**Background**

A student team is building a robot for a pollination hackathon. It is a small, remote-controlled tracked rover, dressed as a bee, that touches flowers in low pots with a soft probe and carries pollen between them. The operator steers by live video. Event rules allow bought motors, cells, computers and standard hardware, but no ready-made vehicle, gearbox or motor driver.

**Goals**

- Drive at a full speed between 0.1 and 0.35 m/s and turn on the spot on a hard floor.
- Carry 5 g at the probe's tip, 75 to 110 mm above the floor and at least 60 mm clear of everything else on the robot.
- Straddle floor cables 8 mm thick.
- Let the team lower the body by 5 mm in the workshop without new parts.
- Drive for one hour on a charge, with cells that can be changed at the event.
- Look like a bee from across a room.

**Constraints**

- One robot, this year only.
- Within 450 mm long, 450 mm wide and 320 mm high; target mass 1,550 g.
- Drive supply 7.2 V nominal, with one switch that cuts both drives. The tracks stop within 1 s if the radio link is lost.
- The team already owns three units that must be used: a single-board computer (85 × 56 mm, M2.5 holes on 58 × 49 mm, 2 × 20 header), a USB power bank (160 × 80 × 22.5 mm, 5 V, 2.4 A) and a USB webcam with a folding clip (head 82 × 20 × 26 mm).
- Dry rooms only.
- Aim: €1,500 for materials, bought parts, tools and outside work.
- The maker is a general prototype workshop with welding, milling, turning, sheet-metal work, laser cutting, woodwork and several kinds of 3D printing. Its suppliers cast, forge, mould plastics and rubber, cut gears, wind springs, plate metal and make circuit boards.

---

## What the floor asks of the tracks

I size for 1,750 g, since the power bank alone takes 330 g. That is 17.2 N.

The hardest regular duty is turning on the spot. The tracks touch the floor over 165 mm and run 187 mm apart. With friction of 0.8, the floor resists with 0.8 × 17.2 × 0.165 / 4 = 0.57 N m. Each track must then pull 0.57 / 0.187 = 3.0 N, or 0.08 N m at the 27.5 mm radius of the stretched band's middle. I rate each drive at 0.25 N m, which gives 9 N a track.

## Choices that set the layout

| Question | Chosen | Rejected, and why |
|---|---|---|
| Driven wheels | one a side, at the tail | all four: two more motors and gear trains, though one a side gives three times the turning torque |
| Motor's place | on the leg's pivot, reaching into the tub | on the wheel's axis: 20 mm is free between tub and wheel, and the motor is 30.8 mm long |
| Drive energy | six NiMH AA cells | the power bank: it gives 12 W, and two stalled motors draw 3.9 A × 6.0 V = 23 W |
| Upper body | folded card carton | a thermoformed shell: it needs a form for one piece, against the cost aim |

The base is a tub of 142 × 114 × 53 mm with four legs, 42 mm from pivot to axle and set 30° down. Deck, carton and lid stand on it. The bank lies on the lid, with the camera ahead of it. The probe is the bee's sting, under a tail flap.

## From 8,000 rpm to a walking pace

A 280-size motor turns at 8,000 rpm free and stalls at 0.016 N m. Spur stages of 12:48, 12:52 and 12:60 give 86.7:1. At 90% a stage, stall torque is 0.016 × 86.7 × 0.73 = 1.0 N m.

The second pinion then carries 0.016 × 17.3 × 0.81 = 0.22 N m, or 75 N at its 3 mm pitch radius. On 4.7 mm of module 0.5 that is about 80 MPa, taking a form factor of 0.4. This is too much for acetal, which yields near 65 MPa, so the last gear is brass (over 120 MPa). The 52-tooth gear sees about 32 MPa and the 48-tooth gear 9 MPa, so both are acetal.

## Keeping a rubber band tight without a tensioner

Each band is moulded 9.4 mm short, so the wheels stretch it by 1.9%. In rubber of about 6 MPa, each run pulls 6 × 28 × 3 × 0.019 = 9.6 N. The slack run stays taut up to 2 × 9.6 × 0.0275 = 0.53 N m, twice the rating. At stall it goes slack.

With the legs at 20° the stretch is 4.4%, and a band pulls its axle with 45 N. The load acts 17.4 mm beyond the middle of the outer bush. With half the robot's weight added, the 3.97 mm axle sees 45.4 × 17.4 / 6.14 = 129 MPa, reversed at every turn. Its flat sees about 70 MPa, or 175 with a notch factor of 2.5. Stainless 303 endures about 240 MPa. Band and weight load the outer bush with 95 N. The last gear's push at stall can bring this to 140 N at most, or 4.4 MPa on 4 × 8 mm.

## Legs that can be reset and do not rock

At 30° a driven leg must resist about 1.8 N m: at stall the track's lower run pulls with 36 N, 48.5 mm below the pivot.

A forked steel plate inside the tub engages a ring of 36 teeth on the leg's spigot, for 10° steps. Its teeth are a quarter pitch off centre, so turning it over gives the 5° steps between. Two M3 screws then draw a steel ring against the plate and squeeze wall and plate between leg and ring. At 400 N a screw, two friction faces near 20 mm radius hold 4.7 N m with friction of 0.15, and 9 N m with 0.3. Nylon creeps, so the preload left after some days must be measured: 1.8 N m needs 155 N a screw. With less, spring washers must be added. The spigot's steps stop 0.6 mm short so that the squeeze reaches the wall.

The ring bridges the plate's open fork. I estimate up to 290 MPa there, still to be tested, so it is 4 mm of S355.

## How one set of pieces is made

| Pieces | Material | Process | What it asks of the shape |
|---|---|---|---|
| Tub, hatch, legs, motor cups, wheels | PA12 | nylon powder printing | 0.3 mm play a side; bush and pin seats sized afterwards |
| Lock plates, clamp rings | DC01, S355 | laser cut, tapped, zinc plated | flat outlines |
| Pinions, last gears | brass C360 | turned, hobbed | bores true to the teeth |
| Other gears | acetal | turned, hobbed | plain discs |
| Axles | stainless 303 | turned, flat milled | journals, collar and knurl in one chucking |
| Tracks | natural rubber, 70 Shore A | pressed in a mould | parting in the middle of the band |
| Deck | ABS, 3 mm | laser cut | flat |
| Carton, lid, back, wings | card | laser cut; folds scored | folds of 1.5 mm inside radius |
| Probe wire | stainless 304 | bent cold | 6 mm bends |
| Motor board | FR4, two layers | board maker | 43 mm square |

Both tracks come from one mould, the only tool besides a jig for the legs' seats. All four legs use the same two printed halves.

## Bought parts, power and wiring

Motors, sintered bushes, steel pins, 12 mm hexagon wheel hubs, cell holder, switch, fuse and plugs are bought.

The cells feed the motor board through a 3.15 A slow fuse and a rocker switch in the tub's front wall. Each motor has a bridge of four MOSFETs rated at 4 A, against a 2.5 A stall, and its own resettable fuse. Its inputs are pulled low, which brakes the motor while the computer starts. Computer and camera draw about 5.3 W of the bank's 12 W.

Motor and battery wires are tied to a tongue in the tub, leave at the tail and enter the carton through three 14 mm holes. The USB leads enter through notches in its rim.

## The costume

A yellow back with two black tape stripes is pasted to the lid. Two card wings have their feet under the bank; the right one is smaller, steeper and swept forward. The 320 mm limit bounds the left wing, whose tip stands at 281 mm, or 283 mm once the stretched bands lift the robot. The probe is cloth tape twisted round a 2 mm wire.

## Assembly and changing cells

1. Build each leg aside, push it into the tub, drop in its lock plate and tighten the clamp screws.
2. Fit hubs and wheels, and stretch the tracks on.
3. Fit switch, fuse and the hatch with its cells.
4. Join deck and carton with the standoffs, screw the deck down, then mount and plug in the boards.
5. Close the lid on five hook-and-loop squares and add the costume.

To change cells, peel the lid off, unplug the two USB leads, stand the robot on the carton's rim and undo two hatch screws.

## Check against the brief

| Target | Verdict |
|---|---|
| 0.1 to 0.35 m/s | met: 0.15 at rated torque on nearly flat cells, 0.31 running free on fresh ones |
| Turn on the spot | met by calculation: 0.08 N m needed, 0.25 rated |
| Steering by live video | missed at the flower: the camera looks forward and the probe is at the tail, so the last approach is made in reverse and out of the camera's view |
| 5 g at the tip | to be tested: the wire bends only about 0.1 mm, but the card flap and its fold carry the load too |
| Tip height 75 to 110 mm | met: about 95, and 88 with the legs at 20° |
| 60 mm clear of the rest | met: 79 behind the tail flap |
| 8 mm cables | met: at least 9 under the legs at both settings, and 9.6 under the tail's wire loop at 20° |
| Lower by 5 mm | met: 6.6, from 30° to 20° |
| One hour | met for the drives: 1.9 Ah / 1.5 A = 1.27 h at rated load; to be tested for the computer on the team's bank |
| Cells changed at the event | met: two screws, lid off |
| 450 × 450 × 320 mm | met: at most 345 × 380 × 283 |
| 1,550 g | missed: about 1,750 estimated |
| 7.2 V; one stop switch | met: 6 × 1.2 V, and the rocker cuts the one lead that feeds both motors |
| Stop on link loss within 1 s | to be tested; it depends on software, which needs a timeout that pulls the motors' inputs low |
| Bee look | to be tested on onlookers |
| Dry rooms | met; card and open boards allow nothing else |
| Event rules | met: chassis, gear trains and motor board are our own designs |
| Three owned units | met: computer, bank and webcam are fitted at their given sizes |
| €1,500 | not costed; card body, printed nylon, shared legs and one mould serve it, but quotes must be added up before release |

Weak spots:

- With the legs level, the tracks would rub the carton, so they must not be set below 20°, where 13 mm is free.
- Resetting a leg means opening the tub.
- The wires at the tail hang in the open and can snag as the robot reverses: their loops must be tied up against the tub before release.

Next steps, which the model below does not show yet:

1. Move the camera to the bank's rear edge, looking down over the tail, so that the robot goes to a flower probe first and in view. The lid ends under that edge, so the clip's foot needs something new to stand on. With the lens as high as now, the probe's tip lies nearly 40° below it if it sits right over the edge, and about 53° if it hangs as far out from the bank as now; the head tilts by only 20°. Its height and tilt have to be tried on a mock-up, and the bee loses its face at the front.
2. Ask the team: may the robot weigh 1,750 g? Their own bank takes 330 g of that, and the drives are sized for the whole.

Both hold up the release, as a no to the second would change the printed parts.

design.py (build123d, millimetres) builds the pieces and their assembly, and ends with product, the parts list, where each made piece names the folder of its shop programs. Its other words: bodies: what moves as one, the first standing still; joins: how the copies of a body hold; joints: a tree, each at 0 in the pose drawn; couples: gears, screws, belts and cables; rolls: how it runs on the floor; cables: drawn only; order: each copy with the way it comes from, and how far; show: about six seconds of the product at work; along: threaded on before the wire is fixed; yearly: how many are made in a year; spec: the ratings, loads, sizes and flows of such a product; drives: what moves each axis; tools: tool points with their payload. Part 1 of 3:

FILE: design.py
"""A remote-controlled tracked rover dressed as a bee. +y is forward (the camera's end), +x its right side."""

import functools
import math

from build123d import *


LOW = (Align.CENTER, Align.CENTER, Align.MIN)
HIGH = (Align.CENTER, Align.CENTER, Align.MAX)
LEAD_IN = 0.4  # chamfer at bores, spigots and shaft ends
PLAY = 0.3  # a side, at faces that stay as printed

# Track and wheel
DRUM_R, FLANGE_R, FLANGE_T = 26, 30, 2.2
WHEEL_W, WHEEL_X = 33, 77  # width; its inner face from the middle plane
GROOVE_W, GROOVE_R = 10, 20.5
SPROCKET_TEETH, SPROCKET_R = 16, 25.7  # drive teeth in the groove
DISH_R, DISH_DEPTH, WHEEL_WALL = 21.5, 6, 2
HUB_D, HUB_TO, HEAD_SEAT_D, HEAD_SEAT_Z, M4_CLEAR = 11, 30, 8.4, 28, 4.5  # the boss in the dish, and the wheel screw's seat in it
SOCKET_BOSS_D, HEX_PLAY = 18, 0.1  # the socket for the hub's hexagon; the wheel screw clamps its floor to the hub
WHEEL_RIBS, WHEEL_RIB_T, GUSSET_R = 8, 1.2, 14
TRACK_W, BAND_T, TRACK_RIBS = 28, 3, 47
RIB_H, RIB_FOOT, RIB_TOP = 3.5, 5.6, 3.8
LUG_H, LUG_FOOT, LUG_TOP, LUG_W = 5, 5, 2.8, 8
# The track is moulded short, and is drawn as moulded, so far into the drums: they stretch it by 9.4 mm, or 1.9%.
# In rubber of 70 Shore A (6 MPa on 28 x 3) each run then pulls with 9.6 N, and the slack one stays taut to 0.5 N m, twice the rated torque.
TRACK_SHORT = 1.5
BAND_R = DRUM_R - TRACK_SHORT
PITCH_R = BAND_R + BAND_T / 2
AXLE_Z = BAND_R + BAND_T + RIB_H

# Legs: z runs outward from the tub's wall, x from the pivot to the axle
LEG, LEG_R, DROOP, PIVOT_Y = 42, 22, 30, 46
PIVOT_Z = AXLE_Z + LEG * math.sin(math.radians(DROOP))
AXLE_Y = PIVOT_Y + LEG * math.cos(math.radians(DROOP))
TRACK_PITCH = (4 * AXLE_Y + 2 * math.pi * PITCH_R) / TRACK_RIBS
LEG_T, LEG_SPLIT, LEG_WALL, LEG_ROOF = 18, 8, 2, 15.1  # thickness, seam, wall, the cover's inside
LIP_T, LIP_H = 0.8, 1.5
NOSE_D, NOSE_TO = 13, 24.5  # the cover's boss round the outer bush
SPIGOT_D, SPIGOT_L, PILLAR_W = 38, 11, 5.6  # it ends in two pillars for the motor cup
INDEX_TEETH, INDEX_ROOT, INDEX_TIP = 36, 15.5, 17  # toothed groove that sets the leg's angle
INDEX_STEP = 360 / INDEX_TEETH
INDEX_LAND = 0.7  # half a tooth's land, in degrees
SMALL_PILOT, SMALL_CLEAR, SMALL_HEAD = 1.8, 2.6, 4.6  # holes for 2.2 tapping screws
LEG_SCREWS = [(12, -18), (27.5, 18), (55.2, 13.2), (55.2, -13.2)]
PILLAR_X = 2.6
CUP_SCREWS = [(PILLAR_X, 13.2), (PILLAR_X, -13.2)]
CUP_WALL, CUP_FLANGE_D, CUP_FLANGE_T = 1.5, 36, 2.5
LOCK_T, LOCK_W, LOCK_TOP, LOCK_FORK, LOCK_TEETH = 2.5, 43, 27, 9, 7
LOCK_SADDLE_W, LOCK_SADDLE_H = 23, 5  # cut out between its two ears
LOCK_HOLES = [(-16.5, 22.5), (16.5, 22.5)]
CLAMP_SCREWS = [(-4.2, 12.4), (-4.2, -12.4)]  # they draw the clamp ring toward the leg
RING_T, RING_EAR_W = 4, 7.4  # the ring bridges the lock plate's open fork under its lower screw; each screw's ear lies beside a pillar
CLAMP_GAP, CLAMP_SEAT_D, CLAMP_SEAT_Z, CLAMP_SCREW_L = 0.6, 7.6, 10.5, 20  # the spigot's steps stop short by the gap, so that wall and lock plate are squeezed

# Gear train 12:48, 12:52, 12:60 = 86.7 : 1
MODULE, PRESSURE, SHIFT, BACKLASH = 0.5, 20, 0.3, 0.06
PINION_TEETH, FIRST_TEETH, SECOND_TEETH, OUTPUT_TEETH = 12, 48, 52, 60
GEAR_W, OUTPUT_W, PINION_W, MOTOR_PINION_W = 3, 4.7, 5.4, 4
FIRST_Z, SECOND_Z, OUTPUT_Z, MOTOR_PINION_Z = 2.7, 6.4, 10.1, 2.3
STUB_D, SEAT_D, GRIP = 4.4, 6, 0.08  # bores of the gears; the knurls stand GRIP over them
PIN_D, PIN_L, PIN_BORE, PIN_SEAT = 2, 14, 2.05, 1.95  # ISO 2338 pins, which also dowel the leg's halves; running and press bores
FIRST_PIN_Z, SECOND_PIN_Z, PIN_BOSS_D, END_PLAY = -0.5, 3.2, 5.2, 0.3
GEAR_LEAD_IN = 0.3
FIRST_ANGLE = 25  # the first gear's pin, seen from the motor


def centres(teeth):
    return MODULE * (PINION_TEETH + teeth) / 2


def polar(r, degrees, about=(0, 0)):
    return about[0] + r * math.cos(math.radians(degrees)), about[1] + r * math.sin(math.radians(degrees))


def bearing(a, b):
    return math.degrees(math.atan2(b[1] - a[1], b[0] - a[0]))


def apex(a, ra, b, rb):
    """The point ra from a and rb from b, on the right of the way from a to b."""
    d = math.dist(a, b)
    return polar(ra, bearing(a, b) - math.degrees(math.acos((ra**2 + d**2 - rb**2) / (2 * ra * d))), a)


AXLE_AT = (LEG, 0)
FIRST_AT = polar(centres(FIRST_TEETH), FIRST_ANGLE)
SECOND_AT = apex(FIRST_AT, centres(SECOND_TEETH), AXLE_AT, centres(OUTPUT_TEETH))

# Axle and its sintered bushes (4 x 8), heights as in the leg
BORE, BUSH_D, BUSH_SEAT, INNER_BUSH_Z, INNER_BUSH_L, OUTER_BUSH_L = 4, 8, 7.9, 1, 4, 8
AXLE_D, AXLE_FROM, AXLE_TO, COLLAR_D = 3.97, 1.5, 36.5, 7
COLLAR_FROM, SEAT_TO = INNER_BUSH_Z + INNER_BUSH_L + END_PLAY, LEG_ROOF - END_PLAY

# Wheel hub: a 12 mm hexagon coupling for a 4 mm shaft
HEX_AF, HEX_L, COUPLING_D, COUPLING_L, COUPLING_BORE_L, COUPLING_THREAD_L = 12, 7, 11.5, 18, 10.5, 7
SET_SCREW_AT, SET_SCREW_L = 4.5, 4
COUPLING_Z = AXLE_TO - COUPLING_BORE_L
FLAT, FLAT_W, FLAT_Z = 1.5, 6, COUPLING_Z + SET_SCREW_AT  # the set screw's flat, from the axis; its shoulders keep the hub on

# Motor, size 280
MOTOR_D, MOTOR_FLATS, MOTOR_L, MOTOR_CAP = 24.2, 18.3, 30.8, 6
MOTOR_BOSS_D, MOTOR_BOSS_H, MOTOR_SHAFT_D, MOTOR_SHAFT_L = 8, 2, 2, 10
MOTOR_TAB_X, MOTOR_TAB_L, MOTOR_KNURL_D, MOTOR_SEAT = 8, 3.5, 2.06, 8.1

# Tub, deck and cell hatch
TUB_X, TUB_R, TUB_TOP, TUB_SIDE, TUB_WALL = 57, 25, 80, 3, 2.5
TUB_Y, TUB_FLOOR = PIVOT_Y + TUB_R, PIVOT_Z - TUB_R
WHEEL_Z = WHEEL_X - TUB_X  # the wheel's inner face, as a height in the leg
HEX_FLOOR = COUPLING_Z + COUPLING_L - WHEEL_Z  # where the wheel seats on its hub
DECK_T, DECK_R = 3, 2
DECK_SCREWS = [(-46, -65), (46, -65), (-51.5, 10), (51.5, 10)]
DECK_WINDOWS = [((-16, 29), 42, 46), ((33.5, 24), 25, 56), ((-37, -34), 22, 46), ((37, -34), 22, 46), ((0, -36), 22, 52)]  # middle, width, length
DECK_BOSS_D, DECK_BOSS_H, DECK_PILOT, M3_CLEAR, M25_CLEAR = 8, 12, 2.3, 3.4, 2.9
BAY_Y, BAY_W, BAY_L = 8, 95, 60
HATCH_W, HATCH_L, HATCH_T, HATCH_RIM = 104, 82, 2, 6
HATCH_SCREWS = [(0, -35.5), (0, 35.5)]
INSERT_D, INSERT_L, INSERT_BOSS_D, INSERT_BOSS_H = 4, 4, 9, 8
WIRE_SLOT_W, WIRE_SLOT_H, WIRE_SLOT_Z = 28, 10, 62  # the plugs pass through it
WIRE_D, SIGNAL_D, USB_D = 1.6, 1.1, 3  # power wire (0.5 mm2, to the motors 0.34), signal wire, USB leads
TONGUE_TOP, TONGUE_T, TONGUE_TO, TIE_W, TIE_Y = WIRE_SLOT_Z - WIRE_SLOT_H / 2, 3, -60, 13, -65
PANEL_Z, SWITCH_X, FUSE_X, FUSE_HOLE, FUSE_FLATS = 66, 18, -20, 12.5, 11.5
SWITCH_CUT_L, SWITCH_CUT_W = 19.2, 13  # cut-out of a 21 x 15 rocker
CELL_D, CELL_L, CELL_BAY, CELL_PITCH, CELLS = 14.3, 50.3, 14.6, 15.2, 6  # IEC HR6 (AA)
HOLDER_W, HOLDER_L, HOLDER_H, HOLDER_WALL = 93.4, 57, 15, 1.5
HOLDER_SCREWS = [(-CELL_PITCH, -15), (CELL_PITCH, 15)]
HOLDER_Z, CELL_AXIS = TUB_FLOOR + HATCH_RIM, HOLDER_WALL + CELL_D / 2
LEAD_X, LEAD_BEND = (CELLS - 1) * CELL_PITCH / 2, 5  # the holder's two leads leave its front wall and bend upward
HORN_W, HORN_T, HORN_H, HORN_CAP, LEAD_TIE_Z = 5, 4, 28, 1.5, 23.5  # each is tied to a horn of the hatch
HORN_X, HORN_Y = LEAD_X - (WIRE_D + HORN_W) / 2, HOLDER_L / 2 + LEAD_BEND
BAY_NOTCH_X, BAY_NOTCH_W, BAY_NOTCH_L = 34, 18, 7.5  # lead, horn and tie pass through a notch of the bay

# Carton and lid
CARD = 1.5  # thickness, and the inside radius of each fold
FOLD = 2 * CARD  # what a square fold takes, outside
CARTON_W, CARTON_L, CARTON_H, CARTON_Y = 176, 140, 78.5, -14
CARTON_Z = TUB_TOP + DECK_T
GLUE_LINE, TAB_L, TAB_INSET = 0.05, 18, 5  # corner tabs
NOTCH_W, NOTCH_H, RIGHT_NOTCH_Y, LEFT_NOTCH_Y = 6, 14, -57, -48  # ways in for the USB leads
WIRE_HOLE_D, WIRE_HOLE_Z, WIRE_HOLES_X = 14, 14, (-34, 0, 38)  # the plugs pass through them
HEAD_HOLE_D = 8  # the deck's screw heads lie in the carton's floor
LID_Z = CARTON_Z + CARTON_H
TAIL_W, TAIL_L, TAIL_DROOP = 172, 68, 25
CREASE_X, CREASE_W, CREASE_DEPTH = 72, 0.6, 0.3  # a crease runs down each side of the tail flap
EAR = [(8, 0), (TAIL_L, 0), (65, 26), (36, 58), (17, 35), (9, 15)]  # along the flap, and down from it
EAR_BULGE = (54, 46)
SIDE_FLAP, SIDE_FLAP_TAPER, SIDE_FLAP_R = 76, 13, 7
FRONT_FLAP_W, LEFT_FLAP_Y, FLAP_H, FLAP_TAPER = 144, (-36, 58), 42, 6  # they hang outside the walls
PAD_W, PAD_T, PAD_DROP = 30, 1.5, 24  # hook-and-loop squares, each half; their middles lie so far under the lid
FRONT_PAD_X, REAR_PAD_X, STRAP_FOOT, STRAP_DROP = 50, 64, 30, 54  # at the rear the loop half is a strap from under the tail flap, with a free end to pull

# Costume
BACK_W, BACK_L, BACK_T, BACK_Y = 250, 192, 0.5, -6
BACK_Z = LID_Z + CARD
TAPE_T, TAPE_W, STRIPES_Y, STRIPE_BEND_X, STRIPE_SKEW = 0.3, 48, (-46, 26), 90, 12
WING_Z, WING_FOOT = BACK_Z + BACK_T + TAPE_T, 30
LEFT_WING_X, LEFT_RISE = 87, 44
LEFT_WING = [(36, 0), (80, 0), (88, 16), (110, 32), (143, 53), (135, 88), (116, 99), (78, 79), (24, 166), (3, 166), (-16, 124), (-3, 92), (31, 26)]  # rearward, and up the wing
RIGHT_WING_X, RIGHT_WING_Y, RIGHT_RISE, RIGHT_TOE = 91, -46, 54, 12  # the right wing stands steeper, and its fold runs outward toward the front
RIGHT_WING = [(-22, 0), (22, 0), (24, 9), (36, 31), (54, 60), (34, 85), (14, 86), (-8, 56), (-85, 104), (-102, 96), (-101, 55), (-78, 34)]  # the same two lobes, swept forward
WING_TAPE_W, WING_TAPE_X, LEFT_TAPE_Y, LEFT_TAPE_UP, RIGHT_TAPE_UP = 44, 46, -55, 64, 50
# The probe is tape twisted round a wire. Rows: beyond the flap, height, half width, half height
PROBE = [(-6, -3.2, 8, 2.5), (1, -4.8, 8, 3.8), (8, -6, 7.5, 5), (14, -7.4, 7, 5.5), (20, -8.8, 6.5, 5.5), (26, -10.4, 6.5, 6), (32, -12, 6, 5.5), (38, -12.6, 5.5, 5.5), (44, -11.8, 6.5, 6.5),
         (50, -11, 6.5, 6.5), (56, -10, 7, 7), (62, -8.4, 6.5, 6.5), (68, -6.8, 5.5, 5.5), (73, -5.2, 4.5, 4.5), (78, -3.8, 3.8, 3.8), (82, -2.6, 1.8, 1.8), (85, -1.2, 2.5, 3), (88, -0.8, 0.8, 0.8)]
PROBE_TWIST, PLEATS = 24, [(0, 1.15), (12, 0.7), (55, 0.95), (120, 1.1), (135, 0.75), (180, 1), (235, 1.15), (250, 0.65), (300, 0.95)]  # degrees from row to row; angle and radius of each pleat
CRUMPLE = (0, 0.1, -0.08, 0.05, -0.1, 0.12, -0.04)  # dents, which change from row to row
CORE_D, CORE_R, HAIRPIN_L, CORE_ROOT = 2, 6, 38, -14  # the wire, its bends, and the hairpin that lies under the flap up to the root
CORE_LEGS = [(13, 53), (-29, 33)]  # from the root: degrees down, and the straight that follows
COIL_TAPE_Y, COIL_TAPE_W, COIL = -52, 20, [(132, 10), (139, 13.5), (143, 13.5), (158, 9.5), (163.5, 5)]  # over the camera's spare lead
WRAP_AT, WRAP_L, HANK_W = (-12, -110, 44), 26, 13  # tape wound round a hank of the left motor's spare wire
WRAP_TURNS = [(-6, 17, 12, 12, -10), (0, 18, 14, 12, 16), (7, 13, 10, 11, -18)]  # each turn's height, half width, half depth, breadth and slant
WRAP_END = [(-11, -1), (-19, 0), (-21, -5), (-18, -8), (-19, -14), (-11, -10)]  # its torn end stands out on the left

# Power bank and camera
BANK_W, BANK_L, BANK_H, BANK_Y, BANK_WALL = 160, 80, 22.5, -44, 1.5
BANK_CORNER, BANK_EDGE, BAND_FROM, BAND_TO, END_TO, END_W = 8, 5.5, 4, 15, 19.5, 4
BANK_Z = WING_Z + CARD
BANK_TOP, PORT_Z = BANK_Z + BANK_H, 12
PORTS_Y = (3, 25)  # the lead is in the front one, which lies ahead of the wing and its tape
INLET_X, BUTTON_X, BUTTON_D, BUTTON_FLANGE, INLET_Z = -62, -50, 4, 0.6, 10.5  # charging socket and button in the red band
CAMERA_X, CAMERA_Y, CAMERA_LIFT = 15, 45, 3
CAMERA_W, CAMERA_D, CAMERA_H, CAMERA_R, CAMERA_WALL = 82, 20, 26, 2, 1.5
FACE_W, FACE_T = 50, 12  # the head narrows toward its front
CLIP_W, CLIP_T, CLIP_FROM, CLIP_CRANK, CLIP_DROP = 38, 5, -61, (-17, -11), BANK_TOP - WING_Z  # the clip's arm, which is cranked down under the head
KNUCKLE_R, HINGE_PIN_D, HINGE_GAP, LUG_WIDE, CLIP_LEG_W = 4, 2.5, 0.2, 12, 26
TILT_AT, TILT = (-6, CAMERA_LIFT - KNUCKLE_R - 0.5), 20  # head and leg turn on one pin; the head tilts down so far
HEEL_AT, CLIP_TOE, CLIP_SOLE = (-28, KNUCKLE_R - CLIP_DROP), -3, 3  # the clip's foot is hinged to its leg, and reaches under the head
CAMERA_TAPE_Y = CLIP_CRANK[0] - TAPE_W / 4
LENS_D, MICROPHONE_X = 11, -16

# Boards
STANDOFF_L = 10
BOARD_Z = CARTON_Z + CARD + STANDOFF_L
PI_W, PI_L, PI_T, PI_AT = 85, 56, 1.4, (-6, 24)
PI_HOLES = [(-39 + 58 * i, -24.5 + 49 * j) for i in (0, 1) for j in (0, 1)]  # Raspberry Pi, 58 x 49
PI_HEADER, HEADER_PITCH, HEADER_COLUMNS, KEY_PIN = (-10, 24.5), 2.54, 20, 31  # the key pin is cut off, and its way in the plug is blind
PI_USB_FACE, PI_USB_Y, PI_USB_Z, PI_POWER_X, PI_POWER_Z = 44.5, (1, 19), (4.4, 12.6), -32, 1.5
DRIVER_W, DRIVER_T, DRIVER_R, DRIVER_PITCH, DRIVER_HOLE, DRIVER_AT = 43, 1.6, 1, 37, 3.2, (0, -38)
DRIVER_HOLES = [(i * DRIVER_PITCH / 2, j * DRIVER_PITCH / 2) for i in (-1, 1) for j in (-1, 1)]
SUPPLY_AT, MOTOR_SOCKET_X, MOTOR_SOCKET_Y, SOCKET_AT = (0, -15.5), 10.5, -16.5, (0, 18)
VH, XH, PH = (9.8, 9.7, 11), (7.4, 5.75, 7), (12, 4.5, 6)  # shrouds of the JST sockets for supply, motors and signals
VH_PITCH, XH_PITCH, SOCKET_PITCH, SOCKET_WAYS = 3.96, 2.5, 2, 5
VH_PINS = [(SUPPLY_AT[0] + pole * VH_PITCH / 2, SUPPLY_AT[1] + 0.35) for pole in (-1, 1)]
VH_PEG, VH_PIN_HOLE, VH_PEG_HOLE = (VH_PINS[0][0] - 1.5, VH_PINS[0][1] + 3.4), 1.7, 1.45  # JST B2P-VH-FB-B
SHROUD_WALL, SHROUD_FLOOR, PLUG_PROUD = 0.6, 1.5, 3
USB_A, USB_MICRO, PLUG_GRIP = (12, 4.5), (6.85, 1.8), 0.04  # shells of the plugs; how far a socket's springs are pushed back
PI_POSTS = [(PI_AT[0] + x, PI_AT[1] + y) for x, y in PI_HOLES]
DRIVER_POSTS = [(DRIVER_AT[0] + x, DRIVER_AT[1] + y) for x, y in DRIVER_HOLES]


# ---------------------------------------------------------------- shared features

def level(z):
    return Plane.XY.offset(z)


def post(points, d, z0, z1, mode=Mode.ADD):
    """Round bosses, or with Mode.SUBTRACT holes, from z0 to z1."""
    with Locations(*[(x, y, z0) for x, y in points]):
        Cylinder(d / 2, z1 - z0, align=LOW, mode=mode)


def bore(points, d, z0, z1):
    post(points, d, z0, z1, Mode.SUBTRACT)


def mouth(points, d, z, way, size=LEAD_IN):
    """The lead-in of holes that open at height z toward +z (way 1) or -z (way -1)."""
    with Locations(*[Location((x, y, z), (90 - 90 * way, 0, 0)) for x, y in points]):
        Cone(d / 2 - 0.1, d / 2 + size, size + 0.1, align=HIGH, mode=Mode.SUBTRACT)


def block(x, y, z, mode=Mode.ADD):
    with Locations((sum(x) / 2, sum(y) / 2, sum(z) / 2)):
        Box(x[1] - x[0], y[1] - y[0], z[1] - z[0], mode=mode)


def leg_outline(r, z):
    with BuildSketch(level(z)) as outline:
        with Locations((LEG / 2, 0)):
            SlotCenterToCenter(LEG, 2 * r)
    return outline.sketch


def lip_outline(outer, inner, gap):
    """A band along the leg's seam, left out round each screw."""
    with BuildSketch(level(LEG_SPLIT)) as band:
        with Locations((LEG / 2, 0)):
            SlotCenterToCenter(LEG, 2 * outer)
            SlotCenterToCenter(LEG, 2 * inner, mode=Mode.SUBTRACT)
        with Locations(*LEG_SCREWS):
            Circle(gap, mode=Mode.SUBTRACT)
    return band.sketch


def can_outline(more, z):
    """The motor's can with its two flats, larger all round by more."""
    with BuildSketch(level(z)) as outline:
        Circle(MOTOR_D / 2 + more)
        Rectangle(2 * MOTOR_D, MOTOR_FLATS + 2 * more, mode=Mode.INTERSECT)
    return outline.sketch


def pillar_outline(more, z):
    """The spigot's two pillars and what lies between them, larger all round by more."""
    with BuildSketch(level(z)) as outline:
        Circle(INDEX_ROOT + more)
        with Locations((PILLAR_X, 0)):
            Rectangle(PILLAR_W + 2 * more, SPIGOT_D, mode=Mode.INTERSECT)
    return outline.sketch


def hexagon(flats, z):
    with BuildSketch(level(z)) as outline:
        RegularPolygon(flats / 2, 6, major_radius=False)
    return outline.sketch


def tip_d(teeth, shift):
    return MODULE * (teeth + 2 + 2 * shift)


def gear_outline(teeth, shift, z=0):
    """Involute teeth, the first one on +x."""
    pitch, alpha = MODULE * teeth / 2, math.radians(PRESSURE)
    base, tip = pitch * math.cos(alpha), tip_d(teeth, shift) / 2
    root = tip - 2.25 * MODULE
    involute = lambda a: math.tan(a) - a
    thick = MODULE * (math.pi / 2 + 2 * shift * math.tan(alpha)) - BACKLASH
    half = lambda r: math.degrees(thick / (2 * pitch) + involute(alpha) - involute(math.acos(min(base / r, 1))))
    foot, step = max(base, root), 360 / teeth
    edges = []
    for k in range(teeth):
        up, down = ([polar(r, k * step + side * half(r)) for r in (foot, (foot + tip) / 2, tip)] for side in (-1, 1))
        edges += [Edge.make_three_point_arc(*up), Edge.make_line(up[2], down[2]), Edge.make_three_point_arc(*down[::-1])]
        gap = [polar(r, k * step + a) for r, a in ((foot, half(foot)), (root, half(foot)), (root, step - half(foot)), (foot, step - half(foot)))]
        edges += [Edge.make_line(a, b) for a, b in zip(gap, gap[1:]) if math.dist(a, b) > 1e-6]
    return level(z) * Face(Wire(edges))


def edge_of(panel, x, y, turn):
    """The plane at a panel's edge: its x runs along the edge, its y away from the panel."""
    return Plane(panel.location * Location((x, y, 0), (0, 0, turn)))


def fold_axis(edge, angle):
    return Axis(edge.from_local_coords((0, 0, FOLD if angle > 0 else -CARD)), edge.x_dir)


def beyond(edge, angle):
    """The plane of the panel that follows a fold; a positive angle folds up."""
    z = FOLD if angle > 0 else -CARD
    return Plane(edge.location * Pos(0, 0, z) * Rot(angle, 0, 0) * Pos(0, 0, -z))


def fold(edge, x0, x1, angle):
    """Adds a fold along an edge from x0 to x1, and gives the next panel's plane."""
    section = Face(Wire.make_polygon([edge.from_local_coords(p) for p in ((x0, 0, 0), (x1, 0, 0), (x1, 0, CARD), (x0, 0, CARD))]))
    axis = fold_axis(edge, angle)
    add(Solid.revolve(section, abs(angle), axis if angle > 0 else axis.reverse()))
    return beyond(edge, angle)


def outline(points, plane=Plane.XY):
    turning = sum(a[0] * b[1] - a[1] * b[0] for a, b in zip(points, points[1:] + points[:1]))
    with BuildSketch(plane) as shape:
        Polygon(*(points if turning > 0 else points[::-1]), align=None)
    return shape.sketch


def tape_section(path, thick=TAPE_T):
    """A length of tape seen from its edge, in the XZ plane: it lies on the left of the path."""
    ways = [(Vector(*b) - Vector(*a)).normalized() for a, b in zip(path, path[1:])]
    normals = [Vector(-w.Y, w.X) for w in (ways[0], *ways, ways[-1])]
    top = [Vector(*p) + (a + b) * (thick / (1 + a.dot(b))) for p, a, b in zip(path, normals, normals[1:])]
    return outline([*path, *[(p.X, p.Y) for p in top[::-1]]], Plane.XZ)


# ---------------------------------------------------------------- chassis

def tub_profile(inset):
    with BuildSketch(Plane.YZ) as profile:
        with Locations((0, TUB_FLOOR + inset)):
            Rectangle(2 * (TUB_Y - inset), TUB_TOP - TUB_FLOOR - inset, align=(Align.CENTER, Align.MIN))
        fillet(profile.vertices().group_by(Axis.Y)[0], TUB_R - inset)
    return profile.sketch


def wall_plane(side, end):
    """On the tub's side wall at a leg's pivot: z outward, y up."""
    return Plane((side * TUB_X, end * PIVOT_Y, PIVOT_Z), (0, side, 0), (side, 0, 0))


CORNERS = [(1, -1), (-1, -1), (1, 1), (-1, 1)]  # side, end; the two at the tail are driven


def make_tub():
    with BuildPart() as tub:
        extrude(tub_profile(0), TUB_X, both=True)
        fillet([e for f in tub.faces().filter_by(Axis.X) for e in f.edges() if e.center().Z < TUB_TOP - 1], 1.5)
        extrude(tub_profile(TUB_WALL), TUB_X - TUB_SIDE, both=True, mode=Mode.SUBTRACT)
        post(DECK_SCREWS, DECK_BOSS_D, TUB_TOP - DECK_BOSS_H, TUB_TOP)
        bore(DECK_SCREWS, DECK_PILOT, TUB_TOP - DECK_BOSS_H, TUB_TOP)
        mouth(DECK_SCREWS, DECK_PILOT, TUB_TOP, 1)
        with BuildSketch(level(TUB_FLOOR)) as bay:  # cell bay
            with Locations((0, BAY_Y)):
                Rectangle(BAY_W, BAY_L)
            with Locations(*[(side * BAY_NOTCH_X, BAY_Y + BAY_L / 2) for side in (1, -1)]):
                Rectangle(BAY_NOTCH_W, 2 * BAY_NOTCH_L)
            fillet(bay.vertices(), 1)
        extrude(amount=TUB_WALL, mode=Mode.SUBTRACT)
        chamfer(tub.faces().filter_by(Axis.Z).sort_by(Axis.Z)[0].inner_wires()[0].edges(), LEAD_IN)
        inserts = [(x, BAY_Y + y) for x, y in HATCH_SCREWS]
        post(inserts, INSERT_BOSS_D, TUB_FLOOR + 1, TUB_FLOOR + INSERT_BOSS_H)
        bore(inserts, INSERT_D, TUB_FLOOR, TUB_FLOOR + INSERT_BOSS_H)
        for corner in CORNERS:
            with Locations(wall_plane(*corner)):
                CounterSinkHole(SPIGOT_D / 2 + PLAY, SPIGOT_D / 2 + PLAY + LEAD_IN, TUB_SIDE, 90)
                with Locations(*LOCK_HOLES):
                    CounterSinkHole(M3_CLEAR / 2, 3.4, TUB_SIDE, 90)  # ISO 10642 M3
        with BuildSketch(Plane.XZ.offset(TUB_Y)):  # the wires leave at the tail
            with Locations((0, WIRE_SLOT_Z)):
                SlotOverall(WIRE_SLOT_W, WIRE_SLOT_H)
        extrude(amount=-TUB_WALL, mode=Mode.SUBTRACT)
        block((-TIE_W / 2, TIE_W / 2), (TUB_WALL - TUB_Y, TONGUE_TO), (TONGUE_TOP - TONGUE_T, TONGUE_TOP))  # the wires are tied to this tongue
        block((-TIE_W / 2, TIE_W / 2), (TONGUE_TO - 1.5, TONGUE_TO), (TONGUE_TOP - TONGUE_T - 1.5, TONGUE_TOP))
        with BuildSketch(Plane.XZ.offset(-TUB_Y)):  # the fuse holder, kept from turning by two flats, and the switch
            with Locations((FUSE_X, PANEL_Z)):
                Circle(FUSE_HOLE / 2)
                Rectangle(FUSE_FLATS, FUSE_HOLE + 1, mode=Mode.INTERSECT)
            with Locations((SWITCH_X, PANEL_Z)):
                Rectangle(SWITCH_CUT_L + 0.2, SWITCH_CUT_W)
        extrude(amount=TUB_WALL, mode=Mode.SUBTRACT)
    return tub.part


def make_deck():
    with BuildPart() as deck:
        with BuildSketch():
            RectangleRounded(2 * TUB_X, 2 * TUB_Y, DECK_R)
            for middle, wide, long in DECK_WINDOWS:
                with Locations(middle):
                    RectangleRounded(wide, long, 2 * DECK_R, mode=Mode.SUBTRACT)
        extrude(amount=DECK_T)
        bore(DECK_SCREWS + DRIVER_POSTS, M3_CLEAR, 0, DECK_T)
        bore(PI_POSTS, M25_CLEAR, 0, DECK_T)
    return deck.part


def make_hatch():
    with BuildPart() as hatch:
        with BuildSketch():
            RectangleRounded(HATCH_W, HATCH_L, 6)
        extrude(amount=-HATCH_T)
        chamfer(hatch.edges().group_by(Axis.Z)[0], 1)
        with BuildSketch():  # the rim locates it in the bay and carries the cell holder
            RectangleRounded(BAY_W - 2 * PLAY, BAY_L - 2 * PLAY, 1.5)
            RectangleRounded(BAY_W - 7, BAY_L - 7, 1.5, mode=Mode.SUBTRACT)
        extrude(amount=HATCH_RIM)
        chamfer(hatch.faces().sort_by(Axis.Z)[-1].outer_wire().edges(), LEAD_IN)
        with Locations((HORN_X, HORN_Y), (-HORN_X, HORN_Y)):  # horns, with a cap over the tie
            Box(HORN_W, HORN_T, HORN_H, align=LOW)
            with Locations((0, 0, HORN_H)):
                Box(HORN_W, HORN_T + HORN_CAP, HORN_CAP, align=HIGH)
        post(HOLDER_SCREWS, 7, 0, HATCH_RIM)
        bore(HOLDER_SCREWS, SMALL_PILOT, -HATCH_T, HATCH_RIM)
        bore(HATCH_SCREWS, M3_CLEAR, -HATCH_T, 0)
    return hatch.part


def index_tooth(angle, foot, top):
    return [polar(foot, angle - INDEX_STEP / 2 + INDEX_LAND), polar(top, angle - INDEX_LAND), polar(top, angle + INDEX_LAND), polar(foot, angle + INDEX_STEP / 2 - INDEX_LAND)]


def make_leg_case():
    pilot, neck = TUB_SIDE - CLAMP_GAP, TUB_SIDE + LOCK_T - CLAMP_GAP
    with BuildPart() as case:
        extrude(leg_outline(LEG_R, 0), LEG_SPLIT)
        chamfer(case.edges().group_by(Axis.Z)[0], LEAD_IN)
        extrude(leg_outline(LEG_R - LEG_WALL, LEG_WALL), LEG_SPLIT, mode=Mode.SUBTRACT)
        post(LEG_SCREWS, 6.4, LEG_WALL, LEG_SPLIT)
        extrude(lip_outline(LEG_R - LEG_WALL + LIP_T, LEG_R - LEG_WALL, 4.2), LIP_H)
        post(CLAMP_SCREWS, CLAMP_SEAT_D, LEG_WALL, LEG_SPLIT)
        post([(0, 0)], SPIGOT_D, -pilot, 0)  # centres the leg in the tub's wall
        chamfer(case.edges().group_by(Axis.Z)[0], LEAD_IN)
        teeth = [p for k in range(INDEX_TEETH) for p in index_tooth((k + 0.25) * INDEX_STEP, INDEX_ROOT, INDEX_TIP)]
        extrude(outline(teeth, level(-neck)), neck - pilot)
        extrude(pillar_outline(0, -SPIGOT_L), SPIGOT_L - neck)
        extrude(can_outline(PLAY, -SPIGOT_L), SPIGOT_L, mode=Mode.SUBTRACT)
        bore([(0, 0)], MOTOR_SEAT, 0, LEG_WALL)
        mouth([(0, 0)], MOTOR_SEAT, 0, -1)
        bore(CUP_SCREWS, SMALL_PILOT, -SPIGOT_L, 0)
        bore(CLAMP_SCREWS, M3_CLEAR, -SPIGOT_L, LEG_SPLIT)
        post([FIRST_AT], PIN_BOSS_D, LEG_WALL, FIRST_Z - END_PLAY)
        post([SECOND_AT], PIN_BOSS_D, LEG_WALL, SECOND_Z - END_PLAY)
        bore([FIRST_AT], PIN_SEAT, FIRST_PIN_Z, LEG_SPLIT)
        bore([SECOND_AT], PIN_SEAT, SECOND_PIN_Z, LEG_SPLIT)
        post([AXLE_AT], NOSE_D, LEG_WALL, INNER_BUSH_Z + INNER_BUSH_L)
        bore([AXLE_AT], BUSH_SEAT, INNER_BUSH_Z, LEG_SPLIT)
        mouth([AXLE_AT], BUSH_SEAT, INNER_BUSH_Z + INNER_BUSH_L, 1)
        bore([AXLE_AT], BORE + 1, 0, INNER_BUSH_Z)  # to drive the bush out
        bore(LEG_SCREWS, SMALL_CLEAR, 0, LEG_SPLIT)
        bore(LEG_SCREWS, SMALL_HEAD, 0, LEG_WALL)
    return case.part


def make_leg_cover():
    first_top = FIRST_Z + GEAR_W + PINION_W + END_PLAY
    with BuildPart() as cover:
        extrude(leg_outline(LEG_R, LEG_SPLIT), LEG_T - LEG_SPLIT)
        fillet(cover.edges().group_by(Axis.Z)[-1], 2)
        extrude(leg_outline(LEG_R - LEG_WALL, LEG_SPLIT), LEG_ROOF - LEG_SPLIT, mode=Mode.SUBTRACT)
        post(LEG_SCREWS, 5.6, LEG_SPLIT, LEG_ROOF)
        extrude(lip_outline(LEG_R - LEG_WALL + LIP_T + PLAY, LEG_R - LEG_WALL - 0.5, 3.8), LIP_H + PLAY, mode=Mode.SUBTRACT)
        bore(LEG_SCREWS, SMALL_PILOT, LEG_SPLIT, LEG_T - LEG_WALL)
        post(CLAMP_SCREWS, CLAMP_SEAT_D + 2.4, LEG_SPLIT, LEG_ROOF)
        bore(CLAMP_SCREWS, M3_CLEAR, LEG_SPLIT, LEG_T)
        bore(CLAMP_SCREWS, CLAMP_SEAT_D, CLAMP_SEAT_Z, LEG_T)
        post([FIRST_AT], PIN_BOSS_D, first_top, LEG_ROOF)
        post([SECOND_AT], PIN_BOSS_D, LEG_ROOF, LEG_T + 1)  # behind the wheel
        bore([FIRST_AT], PIN_BORE, first_top, FIRST_PIN_Z + PIN_L + END_PLAY)
        bore([SECOND_AT], PIN_BORE, LEG_ROOF, SECOND_PIN_Z + PIN_L + END_PLAY)
        mouth([FIRST_AT], PIN_BORE, first_top, -1, 0.3)
        mouth([SECOND_AT], PIN_BORE, LEG_ROOF, -1, 0.3)
        post([AXLE_AT], NOSE_D, LEG_T, NOSE_TO)
        chamfer(cover.edges().group_by(Axis.Z)[-1], LEAD_IN)
        bore([AXLE_AT], BUSH_SEAT, LEG_ROOF, LEG_ROOF + OUTER_BUSH_L)
        mouth([AXLE_AT], BUSH_SEAT, LEG_ROOF, -1)
        bore([AXLE_AT], BORE + 1, LEG_ROOF, NOSE_TO)
    return cover.part


def make_motor_cup():
    depth = MOTOR_L - SPIGOT_L
    with BuildPart() as cup:
        post([(0, 0)], CUP_FLANGE_D, -CUP_FLANGE_T, 0)
        extrude(can_outline(PLAY + CUP_WALL, 0), -depth - CUP_WALL)
        extrude(can_outline(PLAY, 0), -depth, mode=Mode.SUBTRACT)
        chamfer(cup.faces().sort_by(Axis.Z)[-1].inner_wires()[0].edges(), LEAD_IN)
        extrude(can_outline(-2, 0), -depth - CUP_WALL, mode=Mode.SUBTRACT)  # the rim that is left bears on the motor's end cap
        bore(CUP_SCREWS, SMALL_CLEAR, -CUP_FLANGE_T, 0)
    return cup.part


def make_lock_plate():
    throat, half = INDEX_TIP + PLAY, LOCK_W / 2
    with BuildPart() as plate:
        with BuildSketch() as shape:
            Polygon((half - 2, -LOCK_FORK), (half, 0), (half, LOCK_TOP), (-half, LOCK_TOP), (-half, 0), (2 - half, -LOCK_FORK), align=None)
            fillet(shape.vertices().group_by(Axis.Y)[-1], 4)
            with Locations((0, LOCK_TOP)):
                RectangleRounded(LOCK_SADDLE_W, 2 * LOCK_SADDLE_H, 3, mode=Mode.SUBTRACT)
            Circle(throat, mode=Mode.SUBTRACT)
            Rectangle(2 * throat, 2 * LOCK_FORK, align=(Align.CENTER, Align.MAX), mode=Mode.SUBTRACT)
            for k in range(LOCK_TEETH):  # a quarter pitch off centre: turned over, the plate sets the leg half a pitch on
                angle = 90 + (k - LOCK_TEETH // 2 - 0.25) * INDEX_STEP
                Polygon(*[*index_tooth(angle, throat, INDEX_ROOT + PLAY), polar(throat + 1, angle)][::-1], align=None)
            with Locations(*LOCK_HOLES):
                Circle(1.5, mode=Mode.SUBTRACT)  # M3
        extrude(amount=LOCK_T)
    return plate.part


def make_clamp_ring():
    with BuildPart() as ring:  # it slides on the spigot's pillars, behind the lock plate
        post([(0, 0)], SPIGOT_D, 0, RING_T)
        with BuildSketch():  # room for the motor and the pillars, which leaves an ear for each screw
            Circle(INDEX_ROOT + PLAY)
            with Locations((CLAMP_SCREWS[0][0], 0)):
                Rectangle(RING_EAR_W, SPIGOT_D, mode=Mode.SUBTRACT)
                Rectangle(RING_EAR_W, MOTOR_FLATS + 2 * PLAY)
        extrude(amount=RING_T, mode=Mode.SUBTRACT)
        bore(CLAMP_SCREWS, 3, 0, RING_T)  # M3
    return ring.part


# ---------------------------------------------------------------- drive

def make_motor_pinion():
    with BuildPart() as pinion:
        extrude(gear_outline(PINION_TEETH, SHIFT), MOTOR_PINION_W, dir=(0, 0, 1))
        bore([(0, 0)], MOTOR_SHAFT_D, 0, MOTOR_PINION_W)
    return pinion.part


def make_step_pinion():
    with BuildPart() as pinion:
        extrude(gear_outline(PINION_TEETH, SHIFT, GEAR_W), PINION_W, dir=(0, 0, 1))
        post([(0, 0)], STUB_D + GRIP, 0, GEAR_W)  # knurled
        chamfer(pinion.edges().group_by(Axis.Z)[0], GEAR_LEAD_IN)
        bore([(0, 0)], PIN_BORE, 0, GEAR_W + PINION_W)
    return pinion.part


def plain_gear(teeth, width, hole):
    with BuildPart() as gear:
        extrude(gear_outline(teeth, -SHIFT), width, dir=(0, 0, 1))
        bore([(0, 0)], hole, 0, width)
        mouth([(0, 0)], hole, width, 1, GEAR_LEAD_IN)
    return gear.part


def make_first_gear():
    return plain_gear(FIRST_TEETH, GEAR_W, STUB_D)


def make_second_gear():
    return plain_gear(SECOND_TEETH, GEAR_W, STUB_D)


def make_output_gear():
    return plain_gear(OUTPUT_TEETH, OUTPUT_W, SEAT_D)


def make_axle():
    with BuildPart() as axle:
        post([(0, 0)], AXLE_D, AXLE_FROM, AXLE_TO)
        chamfer(axle.edges().filter_by(GeomType.CIRCLE), LEAD_IN)
        post([(0, 0)], COLLAR_D, COLLAR_FROM, OUTPUT_Z)
        post([(0, 0)], SEAT_D + GRIP, OUTPUT_Z, SEAT_TO)  # knurled
        chamfer(axle.edges().filter_by(GeomType.CIRCLE).filter_by(lambda e: abs(e.center().Z - SEAT_TO) < 0.01).sort_by(SortBy.RADIUS)[-1], GEAR_LEAD_IN)
        block((FLAT, BORE), (-BORE, BORE), (FLAT_Z - FLAT_W / 2, FLAT_Z + FLAT_W / 2), Mode.SUBTRACT)
    return axle.part


def make_wheel():
    groove, web = (WHEEL_W - GROOVE_W) / 2, WHEEL_W - DISH_DEPTH
    room, outer = GROOVE_R - WHEEL_WALL, WHEEL_W - FLANGE_T
    boss, hex_mouth = SOCKET_BOSS_D / 2, HEX_FLOOR - HEX_L
    with BuildPart() as wheel:
        with BuildSketch(Plane.XZ) as section:
            Polygon((DRUM_R - WHEEL_WALL, 0), (FLANGE_R, 0), (FLANGE_R, FLANGE_T), (DRUM_R, FLANGE_T), (DRUM_R, groove), (GROOVE_R, groove), (GROOVE_R, groove + GROOVE_W),
                    (DRUM_R, groove + GROOVE_W), (DRUM_R, outer), (FLANGE_R, outer), (FLANGE_R, WHEEL_W), (DISH_R + 0.8, WHEEL_W), (DISH_R, web),
                    (HUB_D / 2, web), (HUB_D / 2, HUB_TO), (0, HUB_TO), (0, hex_mouth), (boss, hex_mouth), (boss, web - WHEEL_WALL),
                    (room, web - WHEEL_WALL), (room, groove - WHEEL_WALL), (DRUM_R - WHEEL_WALL, groove - WHEEL_WALL), align=None)
            fillet([v for v in section.vertices() if v.X > DISH_R - 0.1 and (v.Y < 0.1 or v.Y > WHEEL_W - 0.1 or abs(v.Y - web) < 0.1)], 1.2)
        revolve(axis=Axis.Z)
        with BuildSketch(level(groove)):  # teeth for the track's lugs
            with PolarLocations(0, SPROCKET_TEETH):
                Polygon((GROOVE_R - 0.5, -2), (SPROCKET_R, -1.1), (SPROCKET_R, 1.1), (GROOVE_R - 0.5, 2), align=None)
        extrude(amount=GROOVE_W)
        with BuildPart(mode=Mode.PRIVATE) as rib:  # a spoke behind the web, a gusset in front
            with BuildSketch(Plane.XZ):
                Polygon((boss - 0.5, hex_mouth + 1), (room + 0.5, groove), (room + 0.5, web - 1), (GUSSET_R, web - 1), (GUSSET_R, web + 0.8), (HUB_D / 2 - 1, HUB_TO - 0.4),
                        (HUB_D / 2 - 1, web - 1), align=None)
            extrude(amount=WHEEL_RIB_T / 2, both=True)
        with PolarLocations(0, WHEEL_RIBS):
            add(rib.part)
        extrude(hexagon(HEX_AF + HEX_PLAY, hex_mouth), HEX_L, mode=Mode.SUBTRACT)
        chamfer(wheel.faces().filter_by(Axis.Z).filter_by_position(Axis.Z, hex_mouth - 0.1, hex_mouth + 0.1)[0].inner_wires()[0].edges(), LEAD_IN)
        bore([(0, 0)], M4_CLEAR, HEX_FLOOR, HUB_TO)
        bore([(0, 0)], HEAD_SEAT_D, HEAD_SEAT_Z, HUB_TO)
    return wheel.part


def on_track(run):
    """The place on the band's middle line after so many mm from under the front wheel, round the front first; x points out of the band."""
    half, straight = math.pi * PITCH_R, 2 * AXLE_Y
    laps, run = divmod(run, half + straight)
    angle = math.degrees(min(run, half) / PITCH_R) - 90
    return Rot(0, 0, 180 * laps) * Location(polar(PITCH_R, angle, (AXLE_Y - max(run - half, 0), 0)), angle)


def make_track():
    places, face = [on_track(k * TRACK_PITCH) for k in range(TRACK_RIBS)], BAND_T / 2
    with BuildPart() as track:
        with BuildSketch():
            SlotCenterToCenter(2 * AXLE_Y, 2 * (BAND_R + BAND_T))
            SlotCenterToCenter(2 * AXLE_Y, 2 * BAND_R, mode=Mode.SUBTRACT)
            with Locations(*places):
                Polygon((face - 0.5, -RIB_FOOT / 2), (face + RIB_H, -RIB_TOP / 2), (face + RIB_H, RIB_TOP / 2), (face - 0.5, RIB_FOOT / 2), align=None)
        extrude(amount=TRACK_W / 2, both=True)
        with BuildSketch():
            with Locations(*places):
                Polygon((0.3 - face, LUG_FOOT / 2), (-face - LUG_H, LUG_TOP / 2), (-face - LUG_H, -LUG_TOP / 2), (0.3 - face, -LUG_FOOT / 2), align=None)
        extrude(amount=LUG_W / 2, both=True)
    return track.part


# ---------------------------------------------------------------- carton and costume

FLOOR_X, FLOOR_Y, WALL_H = CARTON_W / 2 - FOLD, CARTON_L / 2 - FOLD, CARTON_H - FOLD
SIDE_Y = FLOOR_Y - CARD - GLUE_LINE  # the side walls stop short, so that their tabs lie inside the end walls
END_WALL = [(-CARTON_W / 2, 0), (CARTON_W / 2, 0), (CARTON_W / 2, WALL_H), (-CARTON_W / 2, WALL_H)]
TAB_HALF = WALL_H / 2 - TAB_INSET
TAB = [(-TAB_HALF, 0), (TAB_HALF, 0), (TAB_HALF - TAB_INSET, TAB_L), (TAB_INSET - TAB_HALF, TAB_L)]
CARTON_HOLES = [((x, y - CARTON_Y), d) for points, d in ((PI_POSTS, M25_CLEAR), (DRIVER_POSTS, M3_CLEAR), (DECK_SCREWS, HEAD_HOLE_D)) for x, y in points]
WIRE_HOLES = [(-x, WIRE_HOLE_Z - FOLD) for x in WIRE_HOLES_X]


def side_wall(side):
    x = -side * (RIGHT_NOTCH_Y if side > 0 else LEFT_NOTCH_Y)
    notch = [(x + NOTCH_W / 2, WALL_H), (x + NOTCH_W / 2, WALL_H - NOTCH_H), (x - NOTCH_W / 2, WALL_H - NOTCH_H), (x - NOTCH_W / 2, WALL_H)]
    return [(-SIDE_Y, 0), (SIDE_Y, 0), (SIDE_Y, WALL_H), *notch, (-SIDE_Y, WALL_H)]


def make_carton():
    with BuildPart() as carton:
        Box(2 * FLOOR_X, 2 * FLOOR_Y, CARD, align=LOW)
        for at, d in CARTON_HOLES:
            bore([at], d, 0, CARD)
        for end in (1, -1):
            wall = fold(edge_of(Plane.XY, 0, end * FLOOR_Y, 90 - 90 * end), -FLOOR_X + CARD, FLOOR_X - CARD, 90)
            with BuildSketch(wall):
                Polygon(*END_WALL, align=None)
                if end < 0:
                    with Locations(*WIRE_HOLES):
                        Circle(WIRE_HOLE_D / 2, mode=Mode.SUBTRACT)
            extrude(amount=CARD)
        for side in (1, -1):
            wall = fold(edge_of(Plane.XY, side * FLOOR_X, 0, -90 * side), -SIDE_Y, SIDE_Y, 90)
            extrude(outline(side_wall(side), wall), CARD)
            for end in (1, -1):
                tab = fold(edge_of(wall, end * SIDE_Y, WALL_H / 2, -90 * end), -TAB_HALF, TAB_HALF, 90)
                extrude(outline(TAB, tab), CARD)
    return carton.part


LID_X, LID_Y = CARTON_W / 2, CARTON_L / 2
FLAP_X, FLAP_Y = LID_X + 2 * PAD_T - CARD, LID_Y + 2 * PAD_T - CARD  # where the two hanging flaps' folds begin
LEFT_FLAP_HALF, LEFT_FLAP_AT = (LEFT_FLAP_Y[1] - LEFT_FLAP_Y[0]) / 2, sum(LEFT_FLAP_Y) / 2
TAIL = [(-TAIL_W / 2, 0), (TAIL_W / 2, 0), (TAIL_W / 2, TAIL_L), (-TAIL_W / 2, TAIL_L)]
TAIL_EDGE = edge_of(Plane.XY, 0, -LID_Y, 180)
HANGING_FLAPS = [(0, FLAP_Y, 0, FRONT_FLAP_W / 2), (-FLAP_X, LEFT_FLAP_AT, 90, LEFT_FLAP_HALF)]  # middle of the fold, turn, half width


def flap(half):
    return [(-half, 0), (half, 0), (half - FLAP_TAPER, FLAP_H), (FLAP_TAPER - half, FLAP_H)]


def lid_top():
    """The lid's top with the flap that stands out on the right."""
    reach = LID_X + SIDE_FLAP
    with BuildSketch() as top:
        Polygon((-FLAP_X, -LID_Y), (reach, -LID_Y), (reach, LID_Y - SIDE_FLAP_TAPER), (LID_X + SIDE_FLAP / 2, FLAP_Y), (-FLAP_X, FLAP_Y), align=None)
        fillet(top.vertices().group_by(Axis.X)[-1], SIDE_FLAP_R)
    return top.sketch


def ear_outline(side):
    """An ear of the tail flap; x runs along its fold, from the flap's root."""
    a, b, c, d, *rest = [(-side * s, t) for s, t in EAR]
    with BuildSketch() as ear:
        with BuildLine():
            Polyline(d, *rest, a, b, c)
            ThreePointArc(c, (-side * EAR_BULGE[0], EAR_BULGE[1]), d)
        make_face()
    return ear.sketch


def make_lid():
    with BuildPart() as lid:
        extrude(lid_top(), CARD)
        tail = fold(TAIL_EDGE, -TAIL_W / 2, TAIL_W / 2, -TAIL_DROOP)
        extrude(outline(TAIL, tail), CARD)
        with Locations(tail), Locations(*[(side * CREASE_X, TAIL_L / 2, CARD) for side in (1, -1)]):
            Box(CREASE_W, TAIL_L, CREASE_DEPTH, align=HIGH, mode=Mode.SUBTRACT)
        for side in (1, -1):
            ear = fold(edge_of(tail, side * TAIL_W / 2, 0, -90 * side), *sorted((-side * EAR[0][0], -side * TAIL_L)), -90)
            extrude(ear * ear_outline(side), CARD, dir=ear.z_dir)
        for x, y, turn, half in HANGING_FLAPS:
            extrude(outline(flap(half), fold(edge_of(Plane.XY, x, y, turn), -half, half, -90)), CARD)
    return lid.part


def make_back():
    with BuildPart() as back:
        Box(BACK_W, BACK_L, BACK_T, align=LOW)
    return back.part


def wing_foot(blade):
    root = sorted(x for x, _ in blade[:2])
    return root, [(root[0], -WING_FOOT), (root[1], -WING_FOOT), (root[1], 0), (root[0], 0)]

def folded_wing(blade, rise):
    root, foot = wing_foot(blade)
    with BuildPart() as wing:
        extrude(outline(foot), CARD)
        extrude(outline(blade, fold(Plane.XY, *root, rise)), CARD)
    return wing.part


LEFT_BLADE = [(-x, y) for x, y in LEFT_WING]


def make_right_wing():
    return folded_wing(RIGHT_WING, RIGHT_RISE)


def make_left_wing():
    return folded_wing(LEFT_BLADE, LEFT_RISE)


def core_line():
    """The wire's middle line: back along the flap, round the hairpin, forward to the root, and through its two bends."""
    z = -CORE_D / 2
    start, turn = Vector(2 * CORE_R, CORE_ROOT, z), Vector(0, CORE_ROOT - HAIRPIN_L, z)
    at, slope = Vector(0, CORE_ROOT, z), 0
    edges = [Edge.make_line(start, turn + (2 * CORE_R, 0)), Edge.make_three_point_arc(turn + (2 * CORE_R, 0), turn + (CORE_R, -CORE_R), turn), Edge.make_line(turn, at)]
    heading = lambda down: Vector(0, *polar(1, -down))
    for angle, straight in CORE_LEGS:
        end = at + heading(slope + angle / 2) * (2 * CORE_R * math.sin(math.radians(abs(angle) / 2)))
        edges.append(Edge.make_tangent_arc(at, heading(slope), end))
        slope += angle
        at = end + heading(slope) * straight
        edges.append(Edge.make_line(end, at))
    return Wire(edges)


def core(d):
    line = core_line()
    with BuildPart() as wire:
        with BuildSketch(Plane(line @ 0, z_dir=line % 0)):
            Circle(d / 2)
        sweep(path=line)
    return wire.part


def make_probe_wire():
    return core(CORE_D)


def pleated(plane, wide, high, turn, row, pleats, dents):
    """A section through crumpled tape: an oval, turned by turn, with so much of the pleats and the dents."""
    corners = [polar(1 + pleats * (r - 1) + dents * CRUMPLE[(2 * k + 3 * row) % len(CRUMPLE)], turn + angle) for k, (angle, r) in enumerate(PLEATS)]
    return Wire.make_polygon([plane.from_local_coords((wide * x, high * y)) for x, y in corners])


def make_probe():
    with BuildPart() as probe:
        add(Solid.make_loft([pleated(Plane((0, y, z), (-1, 0, 0), (0, 1, 0)), wide, high, k * PROBE_TWIST, k, 1, 0.5) for k, (y, z, wide, high) in enumerate(PROBE)], ruled=True))
        block((-TAPE_W, TAPE_W), (CORE_ROOT, 0), (0, CARD + 2), Mode.SUBTRACT)  # pressed flat under the flap
        add(core(CORE_D + 0.06), mode=Mode.SUBTRACT)
    return probe.part


# ---------------------------------------------------------------- tapes

def make_stripe():
    edge, reach, half = BACK_W / 2, LID_X + SIDE_FLAP - 1, TAPE_W / 2
    with BuildPart() as stripe:
        extrude(tape_section([(-edge, BACK_T), (edge, BACK_T), (edge + 2, 0), (reach, 0)]), TAPE_W, both=True)
        plan = [(-edge, -half), (STRIPE_BEND_X, -half), (reach, -half - STRIPE_SKEW), (reach, half - STRIPE_SKEW), (STRIPE_BEND_X, half), (-edge, half)]
        extrude(outline(plan), 2, both=True, mode=Mode.INTERSECT)
    return stripe.part


def on_wing(x, rise, up):
    """A point on the upper face of a wing that is folded at x, as x and height over the power bank's underside."""
    p = beyond(Plane.XY, rise).from_local_coords((0, up, CARD))
    return x + p.Y, p.Z - CARD


def make_right_wing_tape():
    end = BANK_W / 2
    shoulder = [polar(BANK_EDGE / math.cos(math.radians(15)), a, (end - BANK_EDGE, BANK_H - BANK_EDGE)) for a in (75, 45, 15)]
    crease = CARD * math.tan(math.radians(RIGHT_RISE / 2))
    with BuildPart() as tape:  # over the bank's end, down to the wing's root and up the wing
        with BuildPart(mode=Mode.PRIVATE) as rising:
            extrude(tape_section([(-WING_FOOT, 0), (crease - 0.5, 0), on_wing(0, RIGHT_RISE, 0.5), on_wing(0, RIGHT_RISE, RIGHT_TAPE_UP)]), WING_TAPE_W / 2, both=True)
        with Locations(Location((RIGHT_WING_X, 0), -RIGHT_TOE)):
            add(rising.part)
        block((0, end + 1), (-TAPE_W, TAPE_W), (-1, 1), Mode.SUBTRACT)
        extrude(tape_section([(WING_TAPE_X, BANK_H), *shoulder, (end, 0), (end + 3, 0)]), WING_TAPE_W / 2, both=True)
    return tape.part


def make_left_wing_tape():
    on_left = functools.partial(on_wing, LEFT_WING_X, LEFT_RISE)
    level_with_top = (BANK_H - on_left(0)[1]) / math.sin(math.radians(LEFT_RISE))
    with BuildPart() as tape:  # it bridges the power lead
        extrude(tape_section([(WING_TAPE_X, BANK_H), on_left(level_with_top), on_left(LEFT_TAPE_UP)]), WING_TAPE_W / 2, both=True)
    return tape.part


def strap(half, high, slope, foot, width):
    """Tape over a flat bar, stuck down on both sides."""
    right = [(half, high), (half + slope, 0), (half + slope + foot, 0)]
    with BuildPart() as tape:
        extrude(tape_section([(-x, z) for x, z in right[::-1]] + right), width / 2, both=True)
    return tape.part


def make_camera_tape():
    return strap(CLIP_W / 2, CLIP_T + CLIP_DROP, 12, 20, TAPE_W / 2)  # over the clip's arm, down to the front stripe


def make_probe_tape():
    return strap(CORE_R + CORE_D * math.tan(math.radians(22.5)) / 2, CORE_D, CORE_D, 25, TAPE_W)  # pressed down round the wire's hairpin


def make_coil_tape():
    edge, stripe = LID_X + SIDE_FLAP, BACK_T + TAPE_T
    with BuildPart() as tape:  # from the rear stripe over the coil and round the flap's edge
        extrude(tape_section([(BACK_W / 2 - 20, stripe), (BACK_W / 2 - 3, stripe), *COIL, (edge, 0), (edge, -CARD), (edge - 15, -CARD)]), COIL_TAPE_W / 2, both=True)
    return tape.part


def make_pad():
    with BuildPart() as pad:  # x points out of the wall, z = 0 is the lid's underside
        block((0, PAD_T), (-PAD_W / 2, PAD_W / 2), (-PAD_DROP - PAD_W / 2, -PAD_DROP + PAD_W / 2))
    return pad.part


def make_loop_strap():
    root = beyond(Plane.XY, -TAIL_DROOP).origin
    knee = (PAD_T, root.Z - (PAD_T - root.Y) * math.tan(math.radians(TAIL_DROOP)))
    with BuildPart() as loop:  # along the tail flap's underside, then down over the hooks
        extrude(tape_section([polar(STRAP_FOOT, -TAIL_DROOP, knee), knee, (PAD_T, -STRAP_DROP)], PAD_T), PAD_W / 2, both=True)
    return loop.part


def make_wire_tape():
    with BuildPart() as wrap:  # three crumpled turns, each askew on the last
        for k, (z, wide, deep, breadth, slant) in enumerate(WRAP_TURNS):
            turn = Plane(Location((0, 0, z), (slant / 2, slant, 0)))
            rows = [(-breadth / 2, 0.8), (-breadth / 6, 1), (breadth / 6, 0.95), (breadth / 2, 0.8)]
            add(Solid.make_loft([pleated(turn.offset(up), full * wide, full * deep, (4 * k + j) * PROBE_TWIST / 2, 4 * k + j, 0.3, 1) for j, (up, full) in enumerate(rows)], ruled=True))
        extrude(outline(WRAP_END, Plane.XZ.offset(2 * WIRE_D)), 2 * TAPE_T)
        with BuildSketch():  # the hank lies in it
            SlotCenterToCenter(HANK_W, 3 * WIRE_D)
        extrude(amount=WRAP_L, both=True, mode=Mode.SUBTRACT)
    return wrap.part


# ---------------------------------------------------------------- motor board

def make_motor_board():
    with BuildPart() as board:
        with BuildSketch():
            RectangleRounded(DRIVER_W, DRIVER_W, DRIVER_R)
        extrude(amount=DRIVER_T)
        bore(DRIVER_HOLES, DRIVER_HOLE, 0, DRIVER_T)
        bore(VH_PINS, VH_PIN_HOLE, 0, DRIVER_T)
        bore([VH_PEG], VH_PEG_HOLE, 0, DRIVER_T)
    return board.part


def keyed_socket(wide, deep, high):
    x, y = wide / 2 - SHROUD_WALL, deep / 2 - SHROUD_WALL
    with BuildPart() as socket:
        Box(wide, deep, high, align=LOW)
        block((-x, x), (-y, y), (SHROUD_FLOOR, high), Mode.SUBTRACT)
        block((-1, 1), (0, deep), (SHROUD_FLOOR, high), Mode.SUBTRACT)  # keyway
    return socket.part


def keyed_plug(wide, deep, high):
    x, y = wide / 2 - SHROUD_WALL - 0.02, deep / 2 - SHROUD_WALL + PLUG_GRIP / 2
    with BuildPart() as plug:
        block((-x, x), (-y, y), (SHROUD_FLOOR, high + PLUG_PROUD))
        block((-0.9, 0.9), (0, deep / 2), (SHROUD_FLOOR, high + PLUG_PROUD))
    return plug.part


def make_supply_socket():
    return keyed_socket(*VH)


def make_supply_plug():
    return keyed_plug(*VH)


def make_motor_socket():
    return keyed_socket(*XH)


def make_motor_plug():
    return keyed_plug(*XH)


def make_signal_socket():
    return keyed_socket(*PH)


def make_signal_plug():
    return keyed_plug(*PH)
